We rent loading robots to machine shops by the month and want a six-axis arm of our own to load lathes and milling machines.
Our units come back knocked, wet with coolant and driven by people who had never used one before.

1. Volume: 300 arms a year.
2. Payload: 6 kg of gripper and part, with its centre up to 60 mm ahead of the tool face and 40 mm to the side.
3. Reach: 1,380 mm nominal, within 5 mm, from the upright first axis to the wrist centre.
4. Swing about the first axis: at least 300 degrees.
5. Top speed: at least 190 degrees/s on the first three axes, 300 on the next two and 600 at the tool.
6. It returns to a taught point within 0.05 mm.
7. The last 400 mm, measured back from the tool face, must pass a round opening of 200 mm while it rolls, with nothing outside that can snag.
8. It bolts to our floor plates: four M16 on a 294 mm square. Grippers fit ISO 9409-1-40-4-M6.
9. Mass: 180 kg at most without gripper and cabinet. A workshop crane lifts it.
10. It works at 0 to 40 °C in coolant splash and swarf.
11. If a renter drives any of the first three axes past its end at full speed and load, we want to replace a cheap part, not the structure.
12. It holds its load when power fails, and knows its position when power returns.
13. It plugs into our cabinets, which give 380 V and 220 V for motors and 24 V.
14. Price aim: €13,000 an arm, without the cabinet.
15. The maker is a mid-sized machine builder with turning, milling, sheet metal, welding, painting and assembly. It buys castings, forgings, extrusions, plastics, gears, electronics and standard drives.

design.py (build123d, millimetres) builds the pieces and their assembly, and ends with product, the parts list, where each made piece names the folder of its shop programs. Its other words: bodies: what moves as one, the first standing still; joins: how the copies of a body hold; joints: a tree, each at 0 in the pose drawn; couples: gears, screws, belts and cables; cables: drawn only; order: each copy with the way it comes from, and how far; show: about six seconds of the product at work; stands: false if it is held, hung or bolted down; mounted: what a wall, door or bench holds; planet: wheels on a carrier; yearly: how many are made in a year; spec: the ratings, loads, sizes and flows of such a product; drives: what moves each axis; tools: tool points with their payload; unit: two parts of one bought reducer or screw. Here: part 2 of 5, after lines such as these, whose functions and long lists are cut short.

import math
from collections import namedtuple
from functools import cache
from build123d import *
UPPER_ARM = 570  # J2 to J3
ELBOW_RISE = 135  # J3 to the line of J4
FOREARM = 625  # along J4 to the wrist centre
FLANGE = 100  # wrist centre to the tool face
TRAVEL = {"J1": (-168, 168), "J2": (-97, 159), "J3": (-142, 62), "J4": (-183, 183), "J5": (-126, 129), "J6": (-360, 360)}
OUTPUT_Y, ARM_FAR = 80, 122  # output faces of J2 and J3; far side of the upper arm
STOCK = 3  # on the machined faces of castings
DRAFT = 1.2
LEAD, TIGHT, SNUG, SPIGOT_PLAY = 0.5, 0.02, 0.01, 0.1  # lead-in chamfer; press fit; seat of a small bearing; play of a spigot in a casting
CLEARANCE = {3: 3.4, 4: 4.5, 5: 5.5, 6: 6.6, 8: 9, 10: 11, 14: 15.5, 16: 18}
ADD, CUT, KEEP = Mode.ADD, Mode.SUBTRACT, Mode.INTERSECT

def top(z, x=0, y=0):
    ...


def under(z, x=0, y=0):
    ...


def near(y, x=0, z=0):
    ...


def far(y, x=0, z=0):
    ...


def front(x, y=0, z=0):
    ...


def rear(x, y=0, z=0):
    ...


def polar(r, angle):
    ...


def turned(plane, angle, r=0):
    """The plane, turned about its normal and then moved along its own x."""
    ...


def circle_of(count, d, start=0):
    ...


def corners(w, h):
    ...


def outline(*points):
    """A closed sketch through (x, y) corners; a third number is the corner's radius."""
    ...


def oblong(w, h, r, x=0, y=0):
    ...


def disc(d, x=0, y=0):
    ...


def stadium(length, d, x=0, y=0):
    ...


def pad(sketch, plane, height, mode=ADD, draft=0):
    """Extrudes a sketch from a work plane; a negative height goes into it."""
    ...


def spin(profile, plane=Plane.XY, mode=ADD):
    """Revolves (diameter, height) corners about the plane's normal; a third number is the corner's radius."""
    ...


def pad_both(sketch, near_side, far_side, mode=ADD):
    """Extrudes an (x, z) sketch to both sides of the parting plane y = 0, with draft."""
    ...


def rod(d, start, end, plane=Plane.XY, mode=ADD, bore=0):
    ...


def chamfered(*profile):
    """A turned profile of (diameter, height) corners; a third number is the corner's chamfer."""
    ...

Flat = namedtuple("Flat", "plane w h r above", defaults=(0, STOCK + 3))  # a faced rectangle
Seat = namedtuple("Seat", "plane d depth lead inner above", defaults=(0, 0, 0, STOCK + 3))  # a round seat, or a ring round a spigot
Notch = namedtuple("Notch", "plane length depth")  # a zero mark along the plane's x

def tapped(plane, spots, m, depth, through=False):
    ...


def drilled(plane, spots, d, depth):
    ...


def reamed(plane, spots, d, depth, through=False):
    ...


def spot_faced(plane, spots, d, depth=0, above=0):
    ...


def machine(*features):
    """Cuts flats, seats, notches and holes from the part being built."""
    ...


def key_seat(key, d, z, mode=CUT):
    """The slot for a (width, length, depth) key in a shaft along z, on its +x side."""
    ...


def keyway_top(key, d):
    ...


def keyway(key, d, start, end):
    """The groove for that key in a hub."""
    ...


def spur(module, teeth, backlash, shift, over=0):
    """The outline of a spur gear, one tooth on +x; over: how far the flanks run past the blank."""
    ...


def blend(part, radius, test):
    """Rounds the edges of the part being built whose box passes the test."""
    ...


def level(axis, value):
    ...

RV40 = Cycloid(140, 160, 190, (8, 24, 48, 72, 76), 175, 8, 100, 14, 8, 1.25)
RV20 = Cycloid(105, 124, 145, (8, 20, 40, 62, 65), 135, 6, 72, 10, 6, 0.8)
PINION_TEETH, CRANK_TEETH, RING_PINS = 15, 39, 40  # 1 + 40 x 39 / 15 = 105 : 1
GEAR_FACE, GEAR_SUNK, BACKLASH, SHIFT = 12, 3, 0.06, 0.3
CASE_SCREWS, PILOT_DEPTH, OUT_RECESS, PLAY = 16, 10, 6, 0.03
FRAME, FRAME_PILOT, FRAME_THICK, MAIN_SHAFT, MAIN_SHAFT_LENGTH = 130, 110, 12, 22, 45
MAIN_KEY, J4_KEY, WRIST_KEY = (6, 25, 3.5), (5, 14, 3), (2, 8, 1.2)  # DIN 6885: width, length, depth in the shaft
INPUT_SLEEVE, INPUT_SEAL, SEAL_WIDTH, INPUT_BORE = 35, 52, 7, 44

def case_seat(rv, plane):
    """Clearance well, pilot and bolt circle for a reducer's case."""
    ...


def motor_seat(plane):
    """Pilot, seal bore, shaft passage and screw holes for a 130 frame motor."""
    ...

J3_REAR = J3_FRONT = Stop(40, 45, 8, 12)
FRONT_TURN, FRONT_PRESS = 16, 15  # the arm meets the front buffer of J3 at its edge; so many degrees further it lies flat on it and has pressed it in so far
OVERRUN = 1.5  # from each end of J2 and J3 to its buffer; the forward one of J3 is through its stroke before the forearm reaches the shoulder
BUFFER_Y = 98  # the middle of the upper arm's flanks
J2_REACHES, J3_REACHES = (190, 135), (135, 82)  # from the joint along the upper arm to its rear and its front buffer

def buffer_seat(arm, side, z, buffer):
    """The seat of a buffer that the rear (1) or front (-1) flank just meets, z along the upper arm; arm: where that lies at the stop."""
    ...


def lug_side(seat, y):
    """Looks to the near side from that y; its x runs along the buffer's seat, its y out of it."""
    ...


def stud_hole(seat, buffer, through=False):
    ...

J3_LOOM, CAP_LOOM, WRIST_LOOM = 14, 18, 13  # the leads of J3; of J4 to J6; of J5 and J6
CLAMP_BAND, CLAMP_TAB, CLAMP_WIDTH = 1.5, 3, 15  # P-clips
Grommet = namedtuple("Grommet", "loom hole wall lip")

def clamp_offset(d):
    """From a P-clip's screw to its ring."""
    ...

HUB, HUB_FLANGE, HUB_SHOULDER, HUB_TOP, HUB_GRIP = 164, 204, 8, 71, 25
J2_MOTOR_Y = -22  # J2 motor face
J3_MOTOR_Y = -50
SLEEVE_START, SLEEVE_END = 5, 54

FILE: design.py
J1_GEAR_TIP = HUB_TOP + GEAR_SUNK + GEAR_FACE + 1
J2_GEAR_TIP, J3_GEAR_TIP = (OUTPUT_Y - y - GEAR_SUNK + 1 for y in (J2_MOTOR_Y, J3_MOTOR_Y))
GEAR_SCREW, TEETH_LENGTH, HOB_ROOM, KEYWAY_END = 5, GEAR_FACE + 2, 14, MAIN_SHAFT_LENGTH - 4
KEYWAY_RELIEF = (2 * keyway_top(MAIN_KEY, MAIN_SHAFT) + 0.8, KEYWAY_END - 3, KEYWAY_END + 1)  # run-out for the slotting tool


def input_gear_profile(rv, tip, grind=0):
    """The blank. grind: stock on the bore and on the land that the seal runs on."""
    outside, neck, teeth = rv.module * (PINION_TEETH + 2 + 2 * SHIFT), rv.module * (PINION_TEETH - 2.5 + 2 * SHIFT) - 0.4, tip - TEETH_LENGTH
    return chamfered((MAIN_SHAFT - 2 * grind, SLEEVE_START, LEAD + grind), (INPUT_SLEEVE + 2 * grind, SLEEVE_START, 1), (INPUT_SLEEVE + 2 * grind, SLEEVE_END, 1.5), (outside, SLEEVE_END), (outside, teeth - HOB_ROOM), (neck, teeth - HOB_ROOM),
                     (neck, teeth), (outside, teeth), (outside, tip, LEAD), (CLEARANCE[GEAR_SCREW], tip), (CLEARANCE[GEAR_SCREW], MAIN_SHAFT_LENGTH), (MAIN_SHAFT - 2 * grind, MAIN_SHAFT_LENGTH))


def input_gear(rv, tip):
    with BuildPart() as gear:
        spin(input_gear_profile(rv, tip))
        gaps = (disc(INPUT_SLEEVE) - spur(rv.module, PINION_TEETH, BACKLASH, SHIFT, 0.1)).face()
        pad(gaps, top(tip - TEETH_LENGTH), TEETH_LENGTH, CUT)
        rod(*KEYWAY_RELIEF, mode=CUT)
        keyway(MAIN_KEY, MAIN_SHAFT, SLEEVE_START, KEYWAY_END)
    return gear.part


def make_j1_input_gear():
    return input_gear(RV40, J1_GEAR_TIP)


def make_j2_input_gear():
    return input_gear(RV40, J2_GEAR_TIP)


def make_j3_input_gear():
    return input_gear(RV20, J3_GEAR_TIP)


# ---------------------------------------------------------------- strain-wave gears
# output, case and flange diameters; depths from the output face to the case, the flange's faces and the back; cup diameter; screws; depth of the case's counterbores
# J4 is a unit of full length; J5 and J6 are flat ones. Each has its own output bearing and lip seal.
Wave = namedtuple("Wave", "output case flange depths cup case_spots case_screw out_spots out_screw ratio sunk", defaults=(0,))
J5_DOWEL, J5_OUTPUT_SPOTS = 4, circle_of(8, 26)  # a diamond pin and seven screws
J5_DOWEL_SPOTS = J5_OUTPUT_SPOTS[:1]
WAVE20 = Wave(54, 72, 93, (1, 25, 35, 39), 51, circle_of(8, 82, 22.5), 5, circle_of(8, 32, 22.5), 6, 80)
WAVE17 = Wave(40, 48, 62, (2, 10, 26.5, 26.5), 43, circle_of(6, 55, 30), 3, [spot for spot in J5_OUTPUT_SPOTS if spot not in J5_DOWEL_SPOTS], 4, 100)
WAVE14 = Wave(31, 55, 55, (2, 2, 25, 29), 36, circle_of(6, 49), 3, circle_of(6, 16.5), 4, 50, 4)
# 60 frame servo face: 50 pilot, four holes on 70
SMALL_FRAME, SMALL_PILOT, SMALL_FLANGE = 60, 50, 7
SMALL_SPOTS = circle_of(4, 70, 45)

# ---------------------------------------------------------------- elbow housing; origin on J3
BARREL, BARREL_WALL, BARREL_FRONT, BARREL_BACK = 142, 7, -223, 84
TAIL, TAIL_START, TAIL_CORNER = (130, 90), (-8, 12), 8  # width and flat height of the squared back; where it grows from the barrel
CAP_LENGTH, CAP_TAPER, CAP_WALL, CAP_FOOT = 48, 13, 5, 12
CAP_SPOTS = corners(110, 84)
J3_BOSS, J3_BLOCK = 152, 140
WEB, WEB_HOLE, WEB_HOLE_AT = 40, 36, (-97, 41)
TOP_PADS, TOP_PAD = (-109, 5), (18, 50, 79)  # places; length, width, height over J4
# Lugs for the buffers of J3, at the parting plane: width, thickness of the plate, of a rib, and depth; y of their tips
Lug = namedtuple("Lug", "width plate rib depth")
REAR_LUG, FRONT_LUG, LUG_END = Lug(48, 17, 24, 50), Lug(60, 19, 17, 76), 120
SADDLE_WALL, SADDLE_SIDE = 7, [(-162, 66, 6), (-46, 66), (-32, 80, 6), (-32, 144, 20), (12, 190, 8), (-60, 190, 20), (-162, 165, 20)]  # more wall under both, where the upper arm never comes
J3_FOOT = (80, 40, 32, 86)  # the block under the J3 boss: width, height, half its thickness, reach
SLEEVE_RISE, SLEEVE_CLAMP_AT = 20, (102, -63)  # the sleeve passes the upper arm's plane over the front buffer; its clip there: y, and from the seat
J4_OUTPUT_X, J4_BULKHEAD, J4_PLATE_THICK, J4_PORT_Z = -60, 12, 23, 14.5
J4_MOTOR_X = J4_OUTPUT_X + WAVE20.depths[2] + J4_PLATE_THICK
B6914, J4_BEARING_X, FLOAT = (70, 100, 16), -203, 1  # bore, outside, width; its front face; the outer ring floats, so that the gear alone locates the shaft
RETAINER, RETAINER_X, RETAINER_THICK, RETAINER_SPIGOT = 126, -209, 9, 2.5
RETAINER_SPOTS = circle_of(6, 115, 30)
CABLE_WAY, J4_GROMMET = 58, Grommet(WRIST_LOOM, 18, J4_BULKHEAD, 22)  # radius at which the wrist loom passes the J4 gear
TAIL_WALL, TAIL_CLAMP_AT, COUNTERSINK = 6, (56, -8), 11.2  # the clip that holds that loom behind its grommet, from J3 and from J4; for ISO 10642 M5
J4_MARK_ANGLE, J4_MARK_RADIUS = -30, BARREL / 2 - 2

J3_STOPS = [Rot(0, end + over, 0) * Pos(0, 0, -UPPER_ARM) for end, over in zip(TRAVEL["J3"], (-OVERRUN, OVERRUN + FRONT_TURN))]  # the upper arm as it lies flat on the rear and the front buffer
J3_SEATS = [buffer_seat(arm, side, UPPER_ARM - reach, size) for arm, side, reach, size in zip(J3_STOPS, (1, -1), J3_REACHES, (J3_REAR, J3_FRONT._replace(height=J3_FRONT.height - FRONT_PRESS)))]
J3_MOTOR_FACE = Flat(near(J3_MOTOR_Y), J3_BLOCK + 2, J3_BLOCK + 2)
J3_MOTOR_PILOT, J3_SEAL_BORE, J3_PASSAGE, J3_MOTOR_HOLES = motor_seat(J3_MOTOR_FACE.plane)
J3_CASE_Y = OUTPUT_Y - RV20.depths[2]
J3_CASE_FACE = Seat(far(J3_CASE_Y), J3_BOSS, inner=RV20.pilot - 20, above=16)
J3_WELL, J3_PILOT, J3_CASE_HOLES = case_seat(RV20, J3_CASE_FACE.plane)
BARREL_FACE = Seat(front(BARREL_FRONT, z=ELBOW_RISE), BARREL + 2, inner=RETAINER - 22)
RETAINER_BORE = Seat(BARREL_FACE.plane, RETAINER + 2, RETAINER_X - BARREL_FRONT)
J4_BEARING_BORE = Seat(front(RETAINER_X, z=ELBOW_RISE), B6914[1], J4_BEARING_X + B6914[2] + FLOAT - RETAINER_X, LEAD)  # H7: the ring slides in it
NUT_BORE = Seat(J4_BEARING_BORE.plane, 94, J4_BEARING_BORE.depth + 6)
RETAINER_HOLES = tapped(J4_BEARING_BORE.plane, RETAINER_SPOTS, 4, 9)
NIPPLE_HOLE = tapped(near(0.2 - BARREL / 2, J4_BEARING_X - 1.5, ELBOW_RISE), [(0, 0)], 6, 7)
NIPPLE_WAY = drilled(NIPPLE_HOLE.plane, [(0, 0)], 3, (BARREL - B6914[1]) / 2)  # grease for the bearing
J4_ACCESS = tapped(far(BARREL / 2 - 0.2, J4_MOTOR_X - J4_PORT_Z, ELBOW_RISE), [(0, 0)], 10, 12, True)  # over the grease plug of the J4 gear
BARREL_MARK = Notch(turned(BARREL_FACE.plane, J4_MARK_ANGLE, J4_MARK_RADIUS), 5, 4)
TAIL_FACE = Flat(rear(BARREL_BACK, z=ELBOW_RISE), TAIL[0] + 4, BARREL + 4)
CAP_HOLES = tapped(TAIL_FACE.plane, CAP_SPOTS, 5, 10)
J4_FACE = Seat(rear(J4_OUTPUT_X + WAVE20.depths[1], z=ELBOW_RISE), WAVE20.flange + 3, inner=WAVE20.case - 16, above=STOCK + 1)
J4_PILOT = Seat(J4_FACE.plane, WAVE20.case, J4_BULKHEAD + 1, LEAD, above=STOCK + 1)
J4_CASE_HOLES = tapped(J4_FACE.plane, WAVE20.case_spots, 5, J4_BULKHEAD, True)
TOP_PAD_FACE = Flat(top(ELBOW_RISE + TOP_PAD[2], sum(TOP_PADS) / 2), TOP_PADS[1] - TOP_PADS[0] + 30, TOP_PAD[1] + 4)
TOP_PAD_HOLES = tapped(top(ELBOW_RISE + TOP_PAD[2]), [(x, y) for x in TOP_PADS for y in (-16, 16)], 5, 8)
J3_BUFFER_HOLES = stud_hole(J3_SEATS[0], J3_REAR), stud_hole(J3_SEATS[1], J3_FRONT, True)
TAIL_CLAMP_HOLE = drilled(far(TAIL[0] / 2, TAIL_CLAMP_AT[0], ELBOW_RISE + TAIL_CLAMP_AT[1]), [(0, 0)], CLEARANCE[5], TAIL_WALL)
ELBOW_MARK = Notch(turned(far(J3_FOOT[2]), 90, J3_BOSS / 2 + 4), 10, 3)
ACROSS_LUG = Plane(lug_side(J3_SEATS[1], 0).origin, (0, 1, 0), J3_SEATS[1].x_dir)  # looks forward; its x is the elbow's y, its y points out of the front seat
CHANNEL_HALF = FRONT_LUG.width / 2 - FRONT_LUG.rib
SLEEVE_CLAMP_HOLE = tapped(Plane(ACROSS_LUG.location * Pos(0, 0, -CHANNEL_HALF) * Rot(0, DRAFT, 0) * Pos(SLEEVE_CLAMP_AT)), [(0, 0)], 5, FRONT_LUG.rib - 4, True)
J3_GREASE, GREASE_SINK = tapped(under(-J3_FOOT[3], y=-6), [(0, 0)], 10, 36, True), 12


def tail_section(corner):
    """Flat sides with an arched top and bottom."""
    y, z, crown = TAIL[0] / 2, TAIL[1] / 2, BARREL / 2
    with BuildSketch(mode=Mode.PRIVATE) as sketch:
        with BuildLine():
            Line((y, -z), (y, z))
            ThreePointArc((y, z), (0, crown), (-y, z))
            Line((-y, z), (-y, -z))
            ThreePointArc((-y, -z), (0, -crown), (y, -z))
        make_face()
        if corner:
            fillet(sketch.vertices(), corner)
    return sketch.sketch.face()


def tail_room(d, width):
    return (disc(d) & oblong(width, d + 2, 0)).face()


def rear_lug():
    """A plate with a rib behind it that runs out at the tip."""
    half, plate, rib, depth, root = REAR_LUG.width / 2, REAR_LUG.plate, REAR_LUG.rib / 2, REAR_LUG.depth, lug_side(J3_SEATS[0], 0)
    with BuildPart(mode=Mode.PRIVATE) as lug:
        pad(outline((half, 0, 5), (-half, 0, 5), (-half, -plate, 5), (-rib, -plate - 4, 6), (-rib, -depth, 5), (rib, -depth, 5), (rib, -plate - 4, 6), (half, -plate, 5)), root, -LUG_END, draft=DRAFT)
        pad(outline((LUG_END + 1, -plate - 8), (LUG_END + 1, -depth), (BARREL / 2, -depth)), Plane(root.origin, (0, 1, 0), root.x_dir).offset(-half), 2 * half, CUT)
    return lug.part


def front_lug():
    """A plate between two ribs. The sleeve comes up between them, through a window beside the barrel, to its clip on the rear one."""
    half, plate, depth, edge = FRONT_LUG.width / 2, FRONT_LUG.plate, FRONT_LUG.depth, BUFFER_Y - J3_FRONT.d / 2
    side = [(half, 0, 5), (half, -depth, 5), (CHANNEL_HALF, -depth, 5), (CHANNEL_HALF, -plate, 3)]
    with BuildPart(mode=Mode.PRIVATE) as lug:
        pad(outline(*side, *[(-u, v, r) for u, v, r in side[::-1]]), lug_side(J3_SEATS[1], 0), -LUG_END, draft=DRAFT)
        pad(outline((LUG_END + 1, -plate - 6), (LUG_END + 1, -depth), (BARREL / 2, -depth)), ACROSS_LUG, half, CUT)
        pad(outline((-1, 4), (edge - 1, 4), (edge + 3, -plate / 2), (edge + 14, -plate - 6), (-1, -plate - 6)), ACROSS_LUG.offset(-CHANNEL_HALF - 2), 2 * CHANNEL_HALF + 4, CUT)
    return lug.part


def lug_saddle():
    with BuildPart(mode=Mode.PRIVATE) as saddle:
        pad(outline(*SADDLE_SIDE), near(0), -BARREL, draft=DRAFT)
        rod(BARREL + 2 * SADDLE_WALL, BARREL_FRONT, BARREL_BACK, rear(0, z=ELBOW_RISE), KEEP)
        pad(oblong(2 * CHANNEL_HALF + 6, FRONT_LUG.depth, 0, 0, -FRONT_LUG.depth / 3), lug_side(J3_SEATS[1], 0), -LUG_END, CUT)  # the sleeve's way
    return saddle.part


@cache
def elbow_skin():
    axis = rear(0, z=ELBOW_RISE)
    with BuildPart() as tail:
        pad(tail_section(TAIL_CORNER), axis.offset(TAIL_START[0]), BARREL_BACK + STOCK - TAIL_START[0])
        spin([(0, TAIL_START[0]), (BARREL - 20, TAIL_START[0]), (BARREL + 20, TAIL_START[1]), (BARREL + 20, BARREL_BACK + 9), (0, BARREL_BACK + 9)], axis, KEEP)
        blend(tail, TAIL_CORNER, lambda e: TAIL_START[0] + 9 < e.min.X and e.max.X < TAIL_START[1] and e.size.Y > 1)
    with BuildPart() as skin:
        rod(BARREL - 0.4, BARREL_FRONT - STOCK, 2 * TAIL_START[1], axis)
        for x in TOP_PADS:
            with BuildPart():  # a ridge with sloping sides and round ends
                foot, crest = ELBOW_RISE + BARREL / 2 - 13, ELBOW_RISE + TOP_PAD[2] + STOCK
                pad_both(outline((x - TOP_PAD[0] / 2 - 4, foot), (x + TOP_PAD[0] / 2 + 4, foot), (x + TOP_PAD[0] / 2 - 2, crest, 3), (x - TOP_PAD[0] / 2 + 2, crest, 3)), TOP_PAD[1] / 2, TOP_PAD[1] / 2)
                pad(oblong(TOP_PAD[0] + 10, TOP_PAD[1] - 0.4, 12, x), top(foot), crest - foot + 1, KEEP)
        blend(skin, 4, lambda e: foot < e.min.Z and e.max.Z < ELBOW_RISE + BARREL / 2 and e.size.X < 2 * TOP_PAD[0])
        for side in (1, -1):  # the barrel runs out into the flat sides
            run_out = [(TAIL_START[0], BARREL / 2), (TAIL_START[1], TAIL[0] / 2 - 1), (3 * TAIL_START[1], TAIL[0] / 2 - 1), (3 * TAIL_START[1], BARREL / 2)]
            pad(outline(*[(x, side * y) for x, y in run_out]), top(ELBOW_RISE - 50), 100, CUT)
        add(tail.part)
        with BuildPart():  # the web under the barrel
            pad_both(outline((-168, 80), (-72, -18), (0, -18), (74, 22, 12), (BARREL_BACK - 1, 48), (BARREL_BACK - 1, 80)), WEB / 2, WEB / 2)
            fillet([e for e in edges() if abs(e.center().Y) > WEB / 2 - 0.1 and e.center().X < -72 and e.center().Z < 79], 3)
        pad(disc(J3_BOSS), near(0), -J3_CASE_Y - STOCK, draft=DRAFT)
        pad(disc(J3_BOSS), near(0), WEB / 2 + 4, draft=DRAFT)
        pad(oblong(J3_BLOCK, J3_BLOCK, 22), near(0), STOCK - J3_MOTOR_Y, draft=DRAFT)
        pad_both(oblong(*J3_FOOT[:2], 8, 0, J3_FOOT[1] / 2 - J3_FOOT[3]), J3_FOOT[2], J3_FOOT[2])
        spin([(0, -WEB / 2), (WEB_HOLE, -WEB / 2), (WEB_HOLE - 2, 0), (WEB_HOLE, WEB / 2), (0, WEB / 2)], far(0, *WEB_HOLE_AT), CUT)
        blend(skin, 1.5, lambda e: e.size.Y < 0.1 and abs(e.size.X - WEB_HOLE) < 0.1 and abs(e.size.Z - WEB_HOLE) < 0.1)
        blend(skin, 4, lambda e: BARREL_FRONT + 9 < e.min.X and e.max.X < -J3_BOSS / 3 + 16 and abs(e.center().Z - ELBOW_RISE + BARREL / 2 - 2) < 2 and e.size.Z < 4 and e.min.X < -J3_BOSS / 2)
        add([lug_saddle(), rear_lug(), front_lug()])
    return skin.part


@cache
def elbow_casting():
    bore, bulkhead, ring = BARREL - 2 * BARREL_WALL, J4_FACE.plane.origin.X, RETAINER_X
    with BuildPart() as casting:
        add(elbow_skin())
        # the inside of the barrel, with bearing ring and bulkhead
        spin([(0, BARREL_FRONT - 9), (bore - 2 * STOCK, BARREL_FRONT - 9), (bore - 2 * STOCK, ring - STOCK, 3), (NUT_BORE.d - 2 * STOCK, ring - STOCK), (NUT_BORE.d - 2 * STOCK, ring + NUT_BORE.depth - 1),
              (bore, ring + NUT_BORE.depth - 1, 6), (bore, bulkhead - J4_BULKHEAD, 4), (WAVE20.case - 2 * STOCK, bulkhead - J4_BULKHEAD), (WAVE20.case - 2 * STOCK, bulkhead + 9), (0, bulkhead + 9)], rear(0, z=ELBOW_RISE), CUT)
        pad(tail_room(bore, TAIL[0] - 2 * TAIL_WALL), rear(bulkhead + STOCK, z=ELBOW_RISE), BARREL_BACK + 9 - bulkhead, CUT)
        # the grommet's hole, and room for its lips
        room = J4_GROMMET.lip + 2
        spin([(0, 22), (room, 22, 4), (room, 0), (J4_GROMMET.hole, 0), (J4_GROMMET.hole, -J4_BULKHEAD), (room, -J4_BULKHEAD), (room, -J4_BULKHEAD - 16, 4), (0, -J4_BULKHEAD - 16)], rear(bulkhead, z=ELBOW_RISE - CABLE_WAY), CUT)
        # the grease room of J3
        wall = J3_MOTOR_Y + 23
        spin([(0, J3_MOTOR_Y - 9), (INPUT_BORE - 8, J3_MOTOR_Y - 9), (INPUT_BORE - 8, wall), (J3_WELL.d - 2 * STOCK, wall, 8), (J3_WELL.d - 2 * STOCK, J3_CASE_Y + 9), (0, J3_CASE_Y + 9)], far(0), CUT)
    return casting.part


def make_elbow_housing():
    with BuildPart() as housing:
        add(elbow_casting())
        machine(J3_MOTOR_FACE, J3_MOTOR_PILOT, J3_SEAL_BORE, J3_PASSAGE, J3_MOTOR_HOLES)
        machine(J3_CASE_FACE, J3_WELL, J3_PILOT, J3_CASE_HOLES, *J3_BUFFER_HOLES, ELBOW_MARK, J3_GREASE, TAIL_CLAMP_HOLE)
        for holes, d in ((J3_GREASE, GREASE_SINK), (TAIL_CLAMP_HOLE, COUNTERSINK)):
            spin([(0, 0), (d, 0), (0, -d / 2)], holes.plane, CUT)
        machine(BARREL_FACE, RETAINER_BORE, NUT_BORE, J4_BEARING_BORE, RETAINER_HOLES, BARREL_MARK)
        machine(TAIL_FACE, CAP_HOLES, J4_FACE, J4_PILOT, J4_CASE_HOLES)
        machine(TOP_PAD_FACE, TOP_PAD_HOLES, NIPPLE_HOLE, NIPPLE_WAY, J4_ACCESS, SLEEVE_CLAMP_HOLE)
    return housing.part


# Rear cap; z = 0 on its joint face, y up
INLET_AT, CAP_ROOM = 25, (118, 96)
CAP_FACE = Flat(under(0), TAIL[0] + 4, BARREL + 4)
CAP_SCREW_HOLES = drilled(under(0), CAP_SPOTS, CLEARANCE[5], CAP_FOOT + 1)
CAP_SCREW_SEATS = spot_faced(top(CAP_FOOT), CAP_SPOTS, 11, 0, CAP_LENGTH - CAP_FOOT)
INLET_FACE = Flat(near(2 - BARREL / 2, z=INLET_AT), 40, CAP_LENGTH + 12)
INLET_HOLE = tapped(INLET_FACE.plane, [(0, 0)], 25, 22, True)


@cache
def rear_cap_skin():
    with BuildPart() as skin:
        pad(tail_section(0), top(-STOCK), CAP_LENGTH + STOCK, draft=CAP_TAPER)
        blend(skin, TAIL_CORNER, lambda e: e.size.Z > CAP_LENGTH)
        blend(skin, 4, level("Z", CAP_LENGTH))
        pad(oblong(36, 22, 4, 0, 10 - BARREL / 2), top(-STOCK), CAP_LENGTH - 2, draft=DRAFT)
    return skin.part


@cache
def rear_cap_casting():
    with BuildPart() as casting:
        add(rear_cap_skin())
        spin([(0, -STOCK), (CAP_ROOM[0], -STOCK), (CAP_ROOM[1], CAP_LENGTH - CAP_WALL, 3), (0, CAP_LENGTH - CAP_WALL)], mode=CUT)
    return casting.part


def make_rear_cap():
    with BuildPart() as cap:
        add(rear_cap_casting())
        machine(CAP_FACE, CAP_SCREW_SEATS, CAP_SCREW_HOLES, INLET_FACE, INLET_HOLE)
    return cap.part


# J4 motor plate; z = 0 on the motor's face, toward the gear
J4_BACK_PILOT, J4_GREASE_ROOM, J4_INPUT_SEAL, J4_SEAL_Z = 67, 60, (17, 30), 3.5
J4_PLATE_PROFILE = chamfered((SMALL_PILOT, 0, LEAD), (WAVE20.flange, 0, LEAD), (WAVE20.flange, J4_PLATE_THICK, LEAD), (J4_BACK_PILOT, J4_PLATE_THICK, LEAD), (J4_BACK_PILOT, J4_PLATE_THICK - 5), (J4_GREASE_ROOM, J4_PLATE_THICK - 5),
                             (J4_GREASE_ROOM, J4_SEAL_Z + SEAL_WIDTH + 1.5), (24, J4_SEAL_Z + SEAL_WIDTH + 1.5), (24, J4_SEAL_Z + SEAL_WIDTH), (J4_INPUT_SEAL[1], J4_SEAL_Z + SEAL_WIDTH), (J4_INPUT_SEAL[1], J4_SEAL_Z, LEAD), (SMALL_PILOT, J4_SEAL_Z))
J4_PORT = tapped(front(-WAVE20.flange / 2, z=J4_PORT_Z), [(0, 0)], 6, 8)

J4_PORT_WAY = drilled(J4_PORT.plane, [(0, 0)], 4, (WAVE20.flange - J4_GREASE_ROOM) / 2)
J4_PLATE_HOLES = drilled(under(0), WAVE20.case_spots, CLEARANCE[5], J4_PLATE_THICK)
J4_MOTOR_HOLES = tapped(under(0), SMALL_SPOTS, 4, 11)


def make_j4_motor_plate():
    with BuildPart() as plate:
        spin(J4_PLATE_PROFILE)
        machine(J4_PLATE_HOLES, J4_MOTOR_HOLES, J4_PORT, J4_PORT_WAY)
    return plate.part


# Bearing retainer with the J4 seal; z = 0 on its seat, forward
J4_SEAL = (80, 95)
RETAINER_PROFILE = chamfered((90, -RETAINER_SPIGOT), (B6914[1] - PLAY, -RETAINER_SPIGOT, LEAD), (B6914[1] - PLAY, 0), (RETAINER, 0, LEAD), (RETAINER, RETAINER_THICK, LEAD),
                             (J4_SEAL[1], RETAINER_THICK, LEAD), (J4_SEAL[1], RETAINER_THICK - SEAL_WIDTH), (90, RETAINER_THICK - SEAL_WIDTH))
RETAINER_SCREW_HOLES = drilled(top(RETAINER_THICK), RETAINER_SPOTS, CLEARANCE[4], RETAINER_THICK)


def make_bearing_retainer():
    with BuildPart() as retainer:
        spin(RETAINER_PROFILE)
        machine(RETAINER_SCREW_HOLES)
    return retainer.part


# J4 shaft: a bored casting whose flange is the ring at the barrel's mouth; z = 0 on the gear's output, forward
TUBE, TUBE_BORE, TUBE_FLOOR, TUBE_SPIGOT = 54, 44, 10, 24
RING_THICK, NECK_PILOT = 11, 62
SHAFT_END = J4_OUTPUT_X - BARREL_FRONT + 1 + RING_THICK
J4_BEARING_Z, NUT_THICK = J4_OUTPUT_X - J4_BEARING_X - B6914[2], 14
NECK_SPOTS, NECK_DOWEL = circle_of(12, 124, 15), polar(52, 60)
WINDOW, GUIDE_WINDOW, WINDOW_Z = (20, 22), (20, 18), 83  # cable windows: between centres, width; the leads bear on the guide's
GUIDE, GUIDE_SPAN, COIL_END_Z = 60, (14, 107), 81
GUIDE_SCREW_Z = COIL_END_Z + clamp_offset(WRIST_LOOM)  # one screw holds the guide and the clip at the coil's end
SHAFT_OUTSIDE = [(TUBE_SPIGOT - PLAY, -3, LEAD), (TUBE_SPIGOT - PLAY, 0), (TUBE, 0, 1), (TUBE, J4_BEARING_Z - NUT_THICK - 3), (B6914[0], J4_BEARING_Z - NUT_THICK - 3, 1.5), (B6914[0], J4_BEARING_Z + B6914[2]),
                 (J4_SEAL[0], J4_BEARING_Z + B6914[2], 1), (J4_SEAL[0], SHAFT_END - RING_THICK), (BARREL, SHAFT_END - RING_THICK, LEAD), (BARREL, SHAFT_END, LEAD)]
SHAFT_PROFILE = chamfered((0, -3), *SHAFT_OUTSIDE, (NECK_PILOT, SHAFT_END, LEAD), (NECK_PILOT, SHAFT_END - 4), (TUBE_BORE, SHAFT_END - 4), (TUBE_BORE, TUBE_FLOOR), (0, TUBE_FLOOR))
THREAD_RELIEF = (B6914[0] - 3, J4_BEARING_Z - 2, J4_BEARING_Z + 1)
SHAFT_SCREW_HOLES = drilled(under(0), WAVE20.out_spots, CLEARANCE[6], TUBE_FLOOR)
NECK_HOLES = tapped(top(SHAFT_END), NECK_SPOTS, 6, RING_THICK, True)
ACCESS_HOLES = drilled(top(SHAFT_END), RETAINER_SPOTS, 8, RING_THICK)
SHAFT_DOWEL = reamed(top(SHAFT_END), [NECK_DOWEL], 6, 7)
GUIDE_HOLE = tapped(near(-TUBE / 2, z=GUIDE_SCREW_Z), [(0, 0)], 5, (TUBE - TUBE_BORE) / 2 + 0.5, True)
RING_MARK = Notch(turned(top(SHAFT_END), J4_MARK_ANGLE, J4_MARK_RADIUS), 5, RING_THICK + 0.5)


def cable_window(size):
    pad(stadium(*size), Plane((TUBE_BORE / 2 - 4, 0, WINDOW_Z), (0, 0, 1), (1, 0, 0)), 16, CUT)


def make_j4_shaft():
    with BuildPart() as shaft:
        spin(SHAFT_PROFILE)
        rod(B6914[0] + 1, *THREAD_RELIEF[1:], mode=CUT, bore=THREAD_RELIEF[0])
        cable_window(WINDOW)
        machine(SHAFT_SCREW_HOLES, NECK_HOLES, ACCESS_HOLES, SHAFT_DOWEL, GUIDE_HOLE, RING_MARK)
    return shaft.part


GUIDE_PROFILE = chamfered((TUBE + 0.2, GUIDE_SPAN[0], LEAD), (GUIDE, GUIDE_SPAN[0], 1), (GUIDE, GUIDE_SPAN[1], 1), (TUBE + 0.2, GUIDE_SPAN[1], LEAD))
GUIDE_FLAT = Flat(near(1 - GUIDE / 2, z=sum(GUIDE_SPAN) / 2), CLAMP_WIDTH + 2, GUIDE_SPAN[1] - GUIDE_SPAN[0] + 2)  # the clip's seat
GUIDE_SCREW_HOLE = drilled(near(GUIDE_FLAT.plane.origin.Y, z=GUIDE_SCREW_Z), [(0, 0)], CLEARANCE[5], 3)


def make_cable_guide():
    with BuildPart() as guide:
        spin(GUIDE_PROFILE)
        cable_window(GUIDE_WINDOW)
        machine(GUIDE_FLAT, GUIDE_SCREW_HOLE)
    return guide.part


# ---------------------------------------------------------------- forearm; origin on J4 above J3
FORE_HEIGHT, FORE_HALF, FORE_BACK = 100, 56, -345  # FORE_BACK: centre of its round back end
NECK, NECK_BORE, NECK_RIB, NECK_FLANGE = 78, 56, (14, 90), 11
NECK_X = J4_OUTPUT_X - SHAFT_END
FORK_GAP, FORK_DEPTH, FORK_BOSS, FORK_BOSS_Y = 80, 110, 86, 25
RECESS, RECESS_Y = 76, 46  # belt room under each cover
COVER, COVER_HEIGHT, COVER_ROOF, COVER_FOOT, COVER_SCREW, COVER_SCREW_LINE = 96, 15, 4, 4, 4, 43.5
BELT_PITCH, PULLEY_TEETH, J5_BELT, J6_BELT = 4.5, 20, 558, 396  # S4.5M, 6 wide
J5_MOTOR_X, J6_MOTOR_X = (-FOREARM + (belt - BELT_PITCH * PULLEY_TEETH) / 2 for belt in (J5_BELT, J6_BELT))
MOTOR_WINDOW, MOTOR_PLATE_PITCH = (70, 70), (81, 48)
WRIST_HALF, J5_OUTPUT_Y, J5_GAP = 23, -21, 0.6  # J5_GAP: between the wrist body and the case of the J5 gear
SUPPORT, SUPPORT_Y = (55, 72, 9), 31  # 6811 bearing and its inner face; its outer ring floats
J5_MARK_Z = 14
FORE_MID, FORE_SPAN = (FORE_BACK - FOREARM) / 2, FOREARM + FORE_BACK
COVER_SCREW_SPOTS = [(s * (FORE_SPAN / 2 + COVER_SCREW_LINE), 0) for s in (1, -1)] + corners(118, 2 * COVER_SCREW_LINE)
Side = namedtuple("Side", "face recess cover_holes plate_holes")


def forearm_side(looking, sign, motor_x):
    floor = looking(sign * RECESS_Y, FORE_MID)
    face = looking(sign * FORE_HALF, FORE_MID)
    return Side(Flat(face, FORE_SPAN + FORE_HEIGHT + 4, FORE_HEIGHT + 4), Flat(floor, FORE_SPAN + RECESS, RECESS, RECESS / 2 - 0.01, FORE_HALF - RECESS_Y + 1),
                tapped(face, COVER_SCREW_SPOTS, COVER_SCREW, 9.5), tapped(looking(sign * RECESS_Y, motor_x), corners(*MOTOR_PLATE_PITCH), 4, 8))


NEAR_SIDE, FAR_SIDE = forearm_side(near, -1, J5_MOTOR_X), forearm_side(far, 1, J6_MOTOR_X)
J5_FLANGE_Y = J5_OUTPUT_Y - WAVE17.depths[1]
J5_CASE_BORE = Seat(near(-RECESS_Y, -FOREARM), WAVE17.flange + 1, RECESS_Y + J5_FLANGE_Y)
J5_PILOT = Seat(near(J5_FLANGE_Y, -FOREARM), WAVE17.case, 1 - J5_FLANGE_Y - FORK_BOSS_Y, LEAD)
J5_CASE_HOLES = tapped(J5_PILOT.plane, WAVE17.case_spots, 3, -J5_FLANGE_Y - FORK_BOSS_Y, True)
SUPPORT_BORE = Seat(far(RECESS_Y, -FOREARM), SUPPORT[1] + SNUG, RECESS_Y - SUPPORT_Y + FLOAT, LEAD)
SUPPORT_LIP = Seat(SUPPORT_BORE.plane, SUPPORT[1] - 6, RECESS_Y - FORK_BOSS_Y + 1)
CHEEK_MARK = Notch(turned(near(-FORE_HALF, -FOREARM, J5_MARK_Z), 180, FORE_HEIGHT / 2 - 5), 7, FORE_HALF - FORK_GAP / 2 + 0.5)
NECK_FACE = Seat(rear(NECK_X), BARREL + 4, inner=NECK_PILOT - SPIGOT_PLAY, above=STOCK + 4)
NECK_SPIGOT = Seat(rear(NECK_X + 3), NECK_PILOT + 8, above=STOCK + 1)
NECK_SCREW_HOLES = drilled(NECK_FACE.plane, NECK_SPOTS, CLEARANCE[6], NECK_FLANGE)
NECK_DOWEL_HOLE = reamed(NECK_FACE.plane, [(-NECK_DOWEL[0], NECK_DOWEL[1])], 6, 7)


@cache
def forearm_skin():
    with BuildPart() as skin:
        pad_both(stadium(FORE_SPAN, FORE_HEIGHT, FORE_MID), FORE_HALF + STOCK, FORE_HALF + STOCK)
        spin([(0, STOCK + 3), (NECK_PILOT + 2 * STOCK, STOCK + 3), (NECK_PILOT + 2 * STOCK, STOCK), (BARREL, STOCK), (BARREL, -NECK_FLANGE, 2), (NECK, -NECK_FLANGE, 5), (NECK, FORE_BACK - NECK_X), (0, FORE_BACK - NECK_X)], rear(NECK_X))
        for turn in (0, 90):
            rib = outline((NECK_RIB[1] / 2, NECK_RIB[0] / 2, 3), (0, NECK_RIB[0]), (-NECK_RIB[1] / 2, NECK_RIB[0] / 2, 3), (-NECK_RIB[1] / 2, -NECK_RIB[0] / 2, 3), (0, -NECK_RIB[0]), (NECK_RIB[1] / 2, -NECK_RIB[0] / 2, 3))
            pad(rib.rotate(Axis.Z, turn), rear(NECK_X - 2), FORE_BACK - NECK_X + 2)
        blend(skin, 3, lambda e: FORE_BACK + 20 < e.min.X and e.max.X < FORE_BACK + FORE_HEIGHT / 2 + 1 and min(e.size.Y, e.size.Z) > 20 and e.size.Y < NECK / 2)
    return skin.part


@cache
def forearm_casting():
    with BuildPart() as casting:
        add(forearm_skin())
        # fork, with a round boss inside each cheek
        pad(disc(2 * FORK_DEPTH), near(FORK_GAP / 2, -FOREARM), FORK_GAP, CUT)
        for plane in (near(-FORK_BOSS_Y, -FOREARM), far(FORK_BOSS_Y, -FOREARM)):
            spin([(0, 0), (FORK_BOSS, 0, 3), (FORK_BOSS, FORK_GAP / 2 - FORK_BOSS_Y + 1), (0, FORK_GAP / 2 - FORK_BOSS_Y + 1)], plane)
        # belt rooms, motor room and its windows
        for side in (NEAR_SIDE, FAR_SIDE):
            pad(stadium(FORE_SPAN, RECESS - 5), side.recess.plane.offset(2), 20, CUT)
        room_front = J6_MOTOR_X - MOTOR_WINDOW[0] / 2
        room = outline((room_front, 6 - FORE_HEIGHT / 2, 5), (FORE_BACK + 30, 6 - FORE_HEIGHT / 2, 40), (FORE_BACK + 30, FORE_HEIGHT / 2 - 6, 40), (room_front, FORE_HEIGHT / 2 - 6, 5))
        pad(room, near(FORK_GAP / 2), FORK_GAP, CUT)
        for x in (J5_MOTOR_X, J6_MOTOR_X):
            pad(oblong(*MOTOR_WINDOW, 5, x), near(FORE_HALF), 2 * FORE_HALF, CUT)
        pad(disc(26, FORE_BACK + 15), near(FORE_HALF), 2 * FORE_HALF, CUT)
        rod(NECK_BORE, FORE_BACK, NECK_X + 12, rear(0), CUT)
        rod(WAVE17.case - 2 * STOCK, 0, FORE_HALF, near(0, -FOREARM), CUT)
        rod(SUPPORT_LIP.d - 2 * STOCK, 0, FORE_HALF, far(0, -FOREARM), CUT)
    return casting.part


def make_forearm():
    with BuildPart() as forearm:
        add(forearm_casting())
        machine(*NEAR_SIDE, J5_CASE_BORE, J5_PILOT, J5_CASE_HOLES, CHEEK_MARK)
        machine(*FAR_SIDE, SUPPORT_LIP, SUPPORT_BORE)
        machine(NECK_FACE, NECK_SPIGOT, NECK_SCREW_HOLES, NECK_DOWEL_HOLE)
    return forearm.part


# Side cover; z = 0 on its joint face
COVER_FACE = Flat(under(0), FORE_SPAN + COVER + 4, COVER + 4)
COVER_SCREW_HOLES = drilled(top(COVER_FOOT), COVER_SCREW_SPOTS, CLEARANCE[COVER_SCREW], COVER_FOOT)
COVER_NOTCHES = spot_faced(top(COVER_HEIGHT), COVER_SCREW_SPOTS, 10.5, COVER_HEIGHT - COVER_FOOT)
COVER_CEILING, COVER_RELIEF = under(COVER_HEIGHT - COVER_ROOF), (12, 1)  # milled along the roof, over the pulleys' end screws: width and depth


@cache
def side_cover_skin():
    with BuildPart() as skin:
        pad(stadium(FORE_SPAN, COVER), top(-STOCK), COVER_HEIGHT + STOCK, draft=DRAFT)
        blend(skin, 4, level("Z", COVER_HEIGHT))
    return skin.part


@cache
def side_cover_casting():
    with BuildPart() as casting:
        add(side_cover_skin())
        pad(stadium(FORE_SPAN, RECESS - 4), top(-STOCK), COVER_HEIGHT - COVER_ROOF + STOCK, CUT, 5)
        blend(casting, 3, level("Z", COVER_HEIGHT - COVER_ROOF))
    return casting.part


def make_side_cover():
    with BuildPart() as cover:
        add(side_cover_casting())
        machine(COVER_FACE, COVER_NOTCHES, COVER_SCREW_HOLES)
        pad(stadium(FORE_SPAN, COVER_RELIEF[0]), COVER_CEILING, -COVER_RELIEF[1], CUT)
    return cover.part


# ---------------------------------------------------------------- belt drives
MOTOR_PLATE, MOTOR_PLATE_THICK, TENSION = (102, 62), 4, 8  # TENSION: the motor's travel in its slots
WRIST_SHAFT, WRIST_COLLAR, END_SCREW = 8, 10, 3
PULLEY_Y, PULLEY_LENGTH, PULLEY_FLANGE, FLANGE_THICK = 54, 9, 34, 1
PULLEY_TIP = PULLEY_TEETH * BELT_PITCH / math.pi - 0.76
GROOVE, GROOVE_DEPTH = 2.9, 1.7
BELT_WIDTH, BELT_BACK = 6, 1.3
SHAFT_TIP_Y = PULLEY_Y + PULLEY_LENGTH - 0.2
PULLEY_KEY_Y = PULLEY_Y + (PULLEY_LENGTH - 0.2) / 2
PULLEY_KEY = (2, 6, 1.2)
B688, B6902, B6002 = (8, 16, 5), (15, 28, 7), (15, 32, 9)
OUTER_BEARING_Y, WRIST_SEAL = 47, (WRIST_COLLAR, 17, 3)  # a lip seal on each shaft's collar keeps the grease off the belts
MOTOR_PLATE_HOLES = tapped(top(MOTOR_PLATE_THICK), SMALL_SPOTS, 4, MOTOR_PLATE_THICK, True)


@cache
def motor_plate_blank():
    with BuildPart() as blank:
        pad(oblong(*MOTOR_PLATE, 4), top(0), MOTOR_PLATE_THICK)
        rod(SMALL_PILOT + 0.4, 0, MOTOR_PLATE_THICK, mode=CUT)
        for spot in corners(*MOTOR_PLATE_PITCH):
            pad(stadium(TENSION, CLEARANCE[4], *spot), top(0), MOTOR_PLATE_THICK, CUT)
    return blank.part


def make_motor_plate():
    with BuildPart() as plate:
        add(motor_plate_blank())
        machine(MOTOR_PLATE_HOLES)
    return plate.part


PULLEY_PROFILE = chamfered((WRIST_SHAFT, 0, 0.3), (PULLEY_FLANGE, 0), (PULLEY_FLANGE, FLANGE_THICK), (PULLEY_TIP, FLANGE_THICK), (PULLEY_TIP, PULLEY_LENGTH, 0.3), (WRIST_SHAFT, PULLEY_LENGTH, 0.3))
GROOVE_CENTRE = PULLEY_TIP / 2 - GROOVE_DEPTH + GROOVE / 2


def make_pulley():
    with BuildPart() as pulley:
        spin(PULLEY_PROFILE)
        groove = pad(stadium(3, GROOVE, GROOVE_CENTRE + 1.5), top(FLANGE_THICK), PULLEY_LENGTH, Mode.PRIVATE)
        with PolarLocations(0, PULLEY_TEETH):
            add(groove, mode=CUT)
        keyway(PULLEY_KEY, WRIST_SHAFT, 0, PULLEY_LENGTH)
    return pulley.part


def make_pulley_flange():
    with BuildPart() as flange:
        rod(PULLEY_FLANGE, 0, FLANGE_THICK, bore=CLEARANCE[END_SCREW])
    return flange.part


SPACER_PROFILE = [(WRIST_SHAFT + 0.1, 0), (WRIST_COLLAR + 0.5, 0), (WRIST_COLLAR + 0.5, PULLEY_Y - OUTER_BEARING_Y - B688[2]), (WRIST_SHAFT + 0.1, PULLEY_Y - OUTER_BEARING_Y - B688[2])]


def make_pulley_spacer():
    with BuildPart() as spacer:
        spin(SPACER_PROFILE)
    return spacer.part


# The three wrist shafts; z is the distance from the wrist centre.
Shaft = namedtuple("Shaft", "profile keys holes grooves", defaults=((),))
JOURNAL = WRIST_SHAFT - 0.01
BEVEL_TOE, BEVEL_HUB, BEVEL_TEETH, BEVEL_MODULE = 8, 22, 24, 1
SHIM = 0.5  # chosen at assembly to set the backlash
BEVEL_BACK = BEVEL_HUB + SHIM
COLLAR_X, J6_OUTPUT_X, J6_BEARING_X = 63, 88, 50
J5_WAVE_HUB, J6_WAVE_HUB, J6_WAVE_WEB = (33, 42.5), (J6_BEARING_X + B6002[2], 73), 2
BEVEL_KEY_Z = (BEVEL_TOE + BEVEL_HUB) / 2
SEAT_15 = B6902[0] + SNUG
TIP_BEARING, TIP_BEARING_Y = (5, 10, 3), -J5_OUTPUT_Y - 3  # second bearing of the J5 shaft, in the wrist body
CLIP, CLIP_THICK = (6, 12), 0.7
CLIP_GROOVE = (CLIP[0], J5_WAVE_HUB[0] - CLIP_THICK - 0.1, J5_WAVE_HUB[0])
PULLEY_END, BEVEL_END = tapped(top(SHAFT_TIP_Y), [(0, 0)], END_SCREW, 7), tapped(under(BEVEL_TOE + 0.2), [(0, 0)], END_SCREW, 7)
WAVE_END = tapped(top(J6_WAVE_HUB[1] - 0.2), [(0, 0)], END_SCREW, 7)
J5_SHAFT = Shaft(chamfered((0, TIP_BEARING_Y), (TIP_BEARING[0] - SNUG, TIP_BEARING_Y, 0.3), (TIP_BEARING[0] - SNUG, 1 - J5_OUTPUT_Y), (JOURNAL, 4 - J5_OUTPUT_Y), (JOURNAL, J5_WAVE_HUB[1]), (WRIST_COLLAR, J5_WAVE_HUB[1]),
                           (WRIST_COLLAR, OUTER_BEARING_Y, 0.3), (JOURNAL, OUTER_BEARING_Y), (JOURNAL, SHAFT_TIP_Y, 0.3), (0, SHAFT_TIP_Y)),
                 [(WRIST_KEY, sum(J5_WAVE_HUB) / 2), (PULLEY_KEY, PULLEY_KEY_Y)], [PULLEY_END], [CLIP_GROOVE])
CROSS_SHAFT = Shaft(chamfered((0, BEVEL_TOE + 0.2), (JOURNAL, BEVEL_TOE + 0.2, 0.3), (JOURNAL, BEVEL_BACK), (18, BEVEL_BACK), (18, BEVEL_BACK + 2), (SEAT_15, BEVEL_BACK + 2), (SEAT_15, BEVEL_BACK + 2 + B6902[2], LEAD),
                              (WRIST_COLLAR, BEVEL_BACK + 2 + B6902[2]), (WRIST_COLLAR, OUTER_BEARING_Y, 0.3), (JOURNAL, OUTER_BEARING_Y), (JOURNAL, SHAFT_TIP_Y, 0.3), (0, SHAFT_TIP_Y)),
                    [(WRIST_KEY, BEVEL_KEY_Z), (PULLEY_KEY, PULLEY_KEY_Y)], [BEVEL_END, PULLEY_END])
J6_SHAFT = Shaft(chamfered((0, BEVEL_TOE + 0.2), (JOURNAL, BEVEL_TOE + 0.2, 0.3), (JOURNAL, BEVEL_BACK), (SEAT_15, BEVEL_BACK, LEAD), (SEAT_15, BEVEL_BACK + B6902[2]), (18, BEVEL_BACK + B6902[2]), (18, J6_BEARING_X),
                           (SEAT_15, J6_BEARING_X), (SEAT_15, J6_WAVE_HUB[0], LEAD), (JOURNAL, J6_WAVE_HUB[0]), (JOURNAL, J6_WAVE_HUB[1] - 0.2, 0.3), (0, J6_WAVE_HUB[1] - 0.2)),
                 [(WRIST_KEY, BEVEL_KEY_Z), (WRIST_KEY, sum(J6_WAVE_HUB) / 2)], [BEVEL_END, WAVE_END])


def wrist_shaft(sizes):
    with BuildPart() as shaft:
        spin(sizes.profile)
        for key, z in sizes.keys:
            key_seat(key, WRIST_SHAFT, z)
        for d, start, end in sizes.grooves:
            rod(WRIST_COLLAR, start, end, mode=CUT, bore=d)
        machine(*sizes.holes)
    return shaft.part


def make_j5_input_shaft():
    return wrist_shaft(J5_SHAFT)


def make_cross_shaft():
    return wrist_shaft(CROSS_SHAFT)


def make_j6_input_shaft():
    return wrist_shaft(J6_SHAFT)


# J5 input housing and the trunnion opposite; z is the distance from the wrist centre
J5_BACK_Y, HOUSING_END = WAVE17.depths[3] - J5_OUTPUT_Y, PULLEY_Y - 0.8
J5_BACK_PILOT, J5_SEAL_Y, CROSS_SEAL_Y = 44, OUTER_BEARING_Y - 1, BEVEL_BACK + 4 + B6902[2] + WRIST_SEAL[2]  # the seals' backs
# The 688's outer ring lies between the housing's shoulder and a screwed cap, which also carries the seal
BEARING_CAP, RING_SHOULDER, BEARING_CAP_SPOTS = 32, 13, circle_of(3, 25)
J5_HOUSING_PROFILE = chamfered((BEARING_CAP, J5_BACK_Y - 1.5, 0.3), (J5_BACK_PILOT - PLAY, J5_BACK_Y - 1.5, 0.3), (J5_BACK_PILOT - PLAY, J5_BACK_Y), (66, J5_BACK_Y, 0.3), (66, HOUSING_END, LEAD), (RING_SHOULDER, HOUSING_END),
                               (RING_SHOULDER, OUTER_BEARING_Y + B688[2]), (B688[1] - SNUG, OUTER_BEARING_Y + B688[2]), (B688[1] - SNUG, OUTER_BEARING_Y, 0.3), (BEARING_CAP, OUTER_BEARING_Y))
BEARING_CAP_PROFILE = chamfered((WRIST_SEAL[1], J5_SEAL_Y - WRIST_SEAL[2], 0.3), (BEARING_CAP - PLAY, J5_SEAL_Y - WRIST_SEAL[2], 0.3), (BEARING_CAP - PLAY, OUTER_BEARING_Y, 0.3), (RING_SHOULDER, OUTER_BEARING_Y), (RING_SHOULDER, J5_SEAL_Y), (WRIST_SEAL[1], J5_SEAL_Y))
BEARING_CAP_TAPS = tapped(top(OUTER_BEARING_Y), BEARING_CAP_SPOTS, 3, OUTER_BEARING_Y - J5_SEAL_Y + WRIST_SEAL[2], True)
BEARING_CAP_SEATS = spot_faced(top(HOUSING_END), BEARING_CAP_SPOTS, 6.5, 2)
BEARING_CAP_HOLES = drilled(top(HOUSING_END), BEARING_CAP_SPOTS, CLEARANCE[3], HOUSING_END - OUTER_BEARING_Y)
J5_PORTS = tapped(top(HOUSING_END), circle_of(2, 38, 90), 4, HOUSING_END - J5_BACK_Y + 1.5, True)  # grease in and out
J5_HOUSING_SEATS = spot_faced(top(HOUSING_END), WAVE17.case_spots, 6.5, 3.2)
J5_HOUSING_HOLES = drilled(top(HOUSING_END), WAVE17.case_spots, CLEARANCE[3], HOUSING_END - J5_BACK_Y)
GEAR_ROOM, TRUNNION_SPOTS = 34, circle_of(4, 44, 45)
TRUNNION_PROFILE = chamfered((B6902[1] + SNUG, WRIST_HALF - 4, LEAD), (GEAR_ROOM - PLAY, WRIST_HALF - 4, LEAD), (GEAR_ROOM - PLAY, WRIST_HALF), (SUPPORT[0] - 0.4, WRIST_HALF, LEAD), (SUPPORT[0] - 0.4, SUPPORT_Y - 1), (SUPPORT[0] + SNUG, SUPPORT_Y),
                             (SUPPORT[0] + SNUG, SUPPORT_Y + SUPPORT[2]), (SUPPORT[0] + 4, SUPPORT_Y + SUPPORT[2]), (SUPPORT[0] + 4, OUTER_BEARING_Y + B688[2], LEAD), (B688[1] - SNUG, OUTER_BEARING_Y + B688[2], 0.3),
                             (B688[1] - SNUG, OUTER_BEARING_Y), (13, OUTER_BEARING_Y), (13, CROSS_SEAL_Y), (WRIST_SEAL[1], CROSS_SEAL_Y), (WRIST_SEAL[1], CROSS_SEAL_Y - WRIST_SEAL[2], 0.3), (24, CROSS_SEAL_Y - WRIST_SEAL[2]),
                             (24, BEVEL_BACK + 2 + B6902[2]), (B6902[1] + SNUG, BEVEL_BACK + 2 + B6902[2]))
TRUNNION_SEATS = spot_faced(top(OUTER_BEARING_Y + B688[2]), TRUNNION_SPOTS, 8, 7)
TRUNNION_HOLES = drilled(TRUNNION_SEATS.plane, TRUNNION_SPOTS, CLEARANCE[4], OUTER_BEARING_Y + B688[2] - WRIST_HALF)


def make_j5_input_housing():
    with BuildPart() as housing:
        spin(J5_HOUSING_PROFILE)
        machine(J5_HOUSING_SEATS, J5_HOUSING_HOLES, BEARING_CAP_SEATS, BEARING_CAP_HOLES, J5_PORTS)
    return housing.part


def make_j5_bearing_cap():
    with BuildPart() as cap:
        spin(BEARING_CAP_PROFILE)
        machine(BEARING_CAP_TAPS)
    return cap.part


def make_trunnion():
    with BuildPart() as trunnion:
        spin(TRUNNION_PROFILE)
        machine(TRUNNION_SEATS, TRUNNION_HOLES)
    return trunnion.part


# ---------------------------------------------------------------- wrist; origin at its centre
WRIST_HUB, COLLAR, COLLAR_FLATS, COLLAR_BACK, COLLAR_HOLE_ANGLE = 84, 87, 75, 47, 55
NOSE, NOSE_END, NOSE_FOOT, NOSE_SCREW = 74, 94, 8, 3
NOSE_SPOTS = circle_of(4, 67, 45)
WRIST_SIDES = [Seat(looking(y), WRIST_HUB - 12, above=STOCK + 1) for looking, y in ((near, J5_GAP - WRIST_HALF), (far, WRIST_HALF))]
J5_OUTPUT_RECESS = Seat(WRIST_SIDES[0].plane, WAVE17.output, WRIST_HALF - J5_GAP + J5_OUTPUT_Y, 0.3)
GEAR_ROOM_BORE = Seat(WRIST_SIDES[1].plane, GEAR_ROOM, WRIST_HALF - J5_OUTPUT_Y - 4, LEAD)
J5_OUTPUT_HOLES = drilled(near(J5_OUTPUT_Y), WAVE17.out_spots, CLEARANCE[WAVE17.out_screw], 4)
J5_DOWEL_HOLES = reamed(near(J5_OUTPUT_Y), J5_DOWEL_SPOTS, J5_DOWEL, J5_OUTPUT_HOLES.depth, True)
TIP_BEARING_SEAT = Seat(near(J5_OUTPUT_Y), TIP_BEARING[1] - SNUG, TIP_BEARING[2], above=1)
TIP_BEARING_LIP = drilled(near(J5_OUTPUT_Y), [(0, 0)], 8.5, 4)
TRUNNION_TAPS = tapped(WRIST_SIDES[1].plane, TRUNNION_SPOTS, 4, 9)
COLLAR_FACE = Flat(front(-COLLAR_X), COLLAR + 2, COLLAR + 2)
J6_BEARING_BORE = Seat(COLLAR_FACE.plane, B6002[1], COLLAR_X - J6_BEARING_X, LEAD)
J6_SHAFT_BORE = Seat(front(-J6_BEARING_X), B6902[1] + SNUG, J6_BEARING_X - 9, LEAD, above=1)  # the 6902 floats in it; the 6002 locates the shaft
J6_CASE_HOLES = tapped(COLLAR_FACE.plane, WAVE14.case_spots, 3, 8)
NOSE_HOLES = tapped(COLLAR_FACE.plane, NOSE_SPOTS, NOSE_SCREW, 9)
WRIST_PORT = tapped(rear(WRIST_HUB / 2), [(0, 0)], 6, 9)  # grease for the mitre gears and the J6 gear
WRIST_PORT_WAY = drilled(WRIST_PORT.plane, [(0, 0)], 4, (WRIST_HUB - GEAR_ROOM) / 2)
COLLAR_HOLE = tapped(Plane(Rot(-COLLAR_HOLE_ANGLE, 0, 0) * near(-COLLAR / 2, 6 - COLLAR_X).location), [(0, 0)], 4, 6)  # for a clip of the user's
COLLAR_MARK = Notch(turned(near(-COLLAR_FLATS / 2, z=J5_MARK_Z), 180, COLLAR_BACK + 5), 14, 2)


@cache
def wrist_body_casting():
    with BuildPart() as casting:
        spin([(0, COLLAR_BACK - 3), (36, COLLAR_BACK - 3), (COLLAR, COLLAR_BACK + 4, 3), (COLLAR, COLLAR_X + STOCK), (0, COLLAR_X + STOCK)], front(0))
        pad(oblong(COLLAR_FLATS, COLLAR + 2, 0), front(0), COLLAR_X + 9, KEEP)
        pad_both(oblong(COLLAR_BACK + 8, WRIST_HUB - 10, 0, -COLLAR_BACK / 2 - 4), WRIST_HALF - 2, WRIST_HALF - 2)
        pad_both(disc(WRIST_HUB), WRIST_HALF - 1, WRIST_HALF - 1)
        for side in WRIST_SIDES:
            pad(disc(side.d - 2), side.plane.offset(-2), STOCK + 2, draft=4)
    return casting.part


def make_wrist_body():
    with BuildPart() as body:
        add(wrist_body_casting())
        machine(*WRIST_SIDES, J5_OUTPUT_RECESS, GEAR_ROOM_BORE, J5_OUTPUT_HOLES, J5_DOWEL_HOLES, TIP_BEARING_LIP, TIP_BEARING_SEAT, TRUNNION_TAPS, COLLAR_MARK)
        machine(COLLAR_FACE, J6_SHAFT_BORE, J6_BEARING_BORE, J6_CASE_HOLES, NOSE_HOLES, WRIST_PORT, WRIST_PORT_WAY, COLLAR_HOLE)
    return body.part


# Nose, tool flange and test weight; z is the distance from the wrist centre, for the weight from its own seat
TOOL, TOOL_RECESS, TOOL_SPOTS = 50, 25, circle_of(4, 40, 45)  # ISO 9409-1-40-4-M6
TOOL_THICK, TOOL_RECESS_DEPTH, TOOL_SPIGOT = 10, 9, 8  # the recess leaves 6.3 over its screws for the tool's pilot
NOSE_PROFILE = chamfered((WAVE14.case, COLLAR_X, LEAD), (NOSE, COLLAR_X, LEAD), (NOSE, NOSE_END, 1.5), (TOOL + 1, NOSE_END, LEAD), (TOOL + 1, NOSE_END - 4), (WAVE14.case, NOSE_END - 4))
NOSE_SCALLOPS = spot_faced(top(NOSE_END), NOSE_SPOTS, 8.5, NOSE_END - COLLAR_X - NOSE_FOOT)
NOSE_SCREW_HOLES = drilled(top(COLLAR_X + NOSE_FOOT), NOSE_SPOTS, CLEARANCE[NOSE_SCREW], NOSE_FOOT)
FLANGE_PROFILE = chamfered((0, J6_OUTPUT_X - 2), (TOOL_SPIGOT - PLAY, J6_OUTPUT_X - 2, 0.3), (TOOL_SPIGOT - PLAY, J6_OUTPUT_X), (WAVE14.output + 1, J6_OUTPUT_X), (WAVE14.output + 1, FLANGE - TOOL_THICK),
                           (TOOL - 0.02, FLANGE - TOOL_THICK, 0.3), (TOOL - 0.02, FLANGE, LEAD), (TOOL_RECESS, FLANGE, LEAD), (TOOL_RECESS, FLANGE - TOOL_RECESS_DEPTH), (0, FLANGE - TOOL_RECESS_DEPTH))
FLANGE_SCREW_HOLES = drilled(top(FLANGE - TOOL_RECESS_DEPTH), WAVE14.out_spots, CLEARANCE[4], FLANGE - TOOL_RECESS_DEPTH - J6_OUTPUT_X)
TOOL_HOLES = tapped(top(FLANGE), TOOL_SPOTS, 6, TOOL_THICK, True)
TOOL_DOWEL = reamed(top(FLANGE), [(0, 20)], 6, 6)
NOSE_MARK, FLANGE_MARK = Notch(top(NOSE_END, TOOL / 2 - 1), 16, 2), Notch(top(FLANGE, TOOL / 2 - 1), 4, 4)


def make_wrist_nose():
    with BuildPart() as nose:
        spin(NOSE_PROFILE)
        machine(NOSE_SCALLOPS, NOSE_SCREW_HOLES, NOSE_MARK)
    return nose.part


def make_tool_flange():
    with BuildPart() as flange:
        spin(FLANGE_PROFILE)
        machine(FLANGE_SCREW_HOLES, TOOL_HOLES, TOOL_DOWEL, FLANGE_MARK)
    return flange.part


WEIGHT, WEIGHT_THICK = 106, 44
WEIGHT_PROFILE = chamfered((0, -3), (TOOL_RECESS - 0.1, -3, LEAD), (TOOL_RECESS - 0.1, 0), (WEIGHT, 0, 1), (WEIGHT, WEIGHT_THICK, 1), (TOOL_RECESS, WEIGHT_THICK, LEAD), (TOOL_RECESS, WEIGHT_THICK - 4), (0, WEIGHT_THICK - 4))
WEIGHT_SEATS = spot_faced(top(WEIGHT_THICK), TOOL_SPOTS, 11, 7)
WEIGHT_HOLES = drilled(top(WEIGHT_THICK), TOOL_SPOTS, CLEARANCE[6], WEIGHT_THICK)


def test_weight():
    with BuildPart() as weight:
        spin(WEIGHT_PROFILE)
        machine(WEIGHT_SEATS, WEIGHT_HOLES)
    return weight.part


# ---------------------------------------------------------------- bought: fasteners, bearings, seals
BUTTON_HEAD = {3: (5.7, 1.65, 2), 4: (7.6, 2.2, 2.5), 5: (9.5, 2.75, 3)}  # ISO 7380: head, height, key
ANCHOR_WASHER, END_WASHER, J4_WASHER, EARTH_LUG = (17, 30, 3), (3.2, 11, 1), (5.3, 20, 1.5), (4.3, 8, 1)
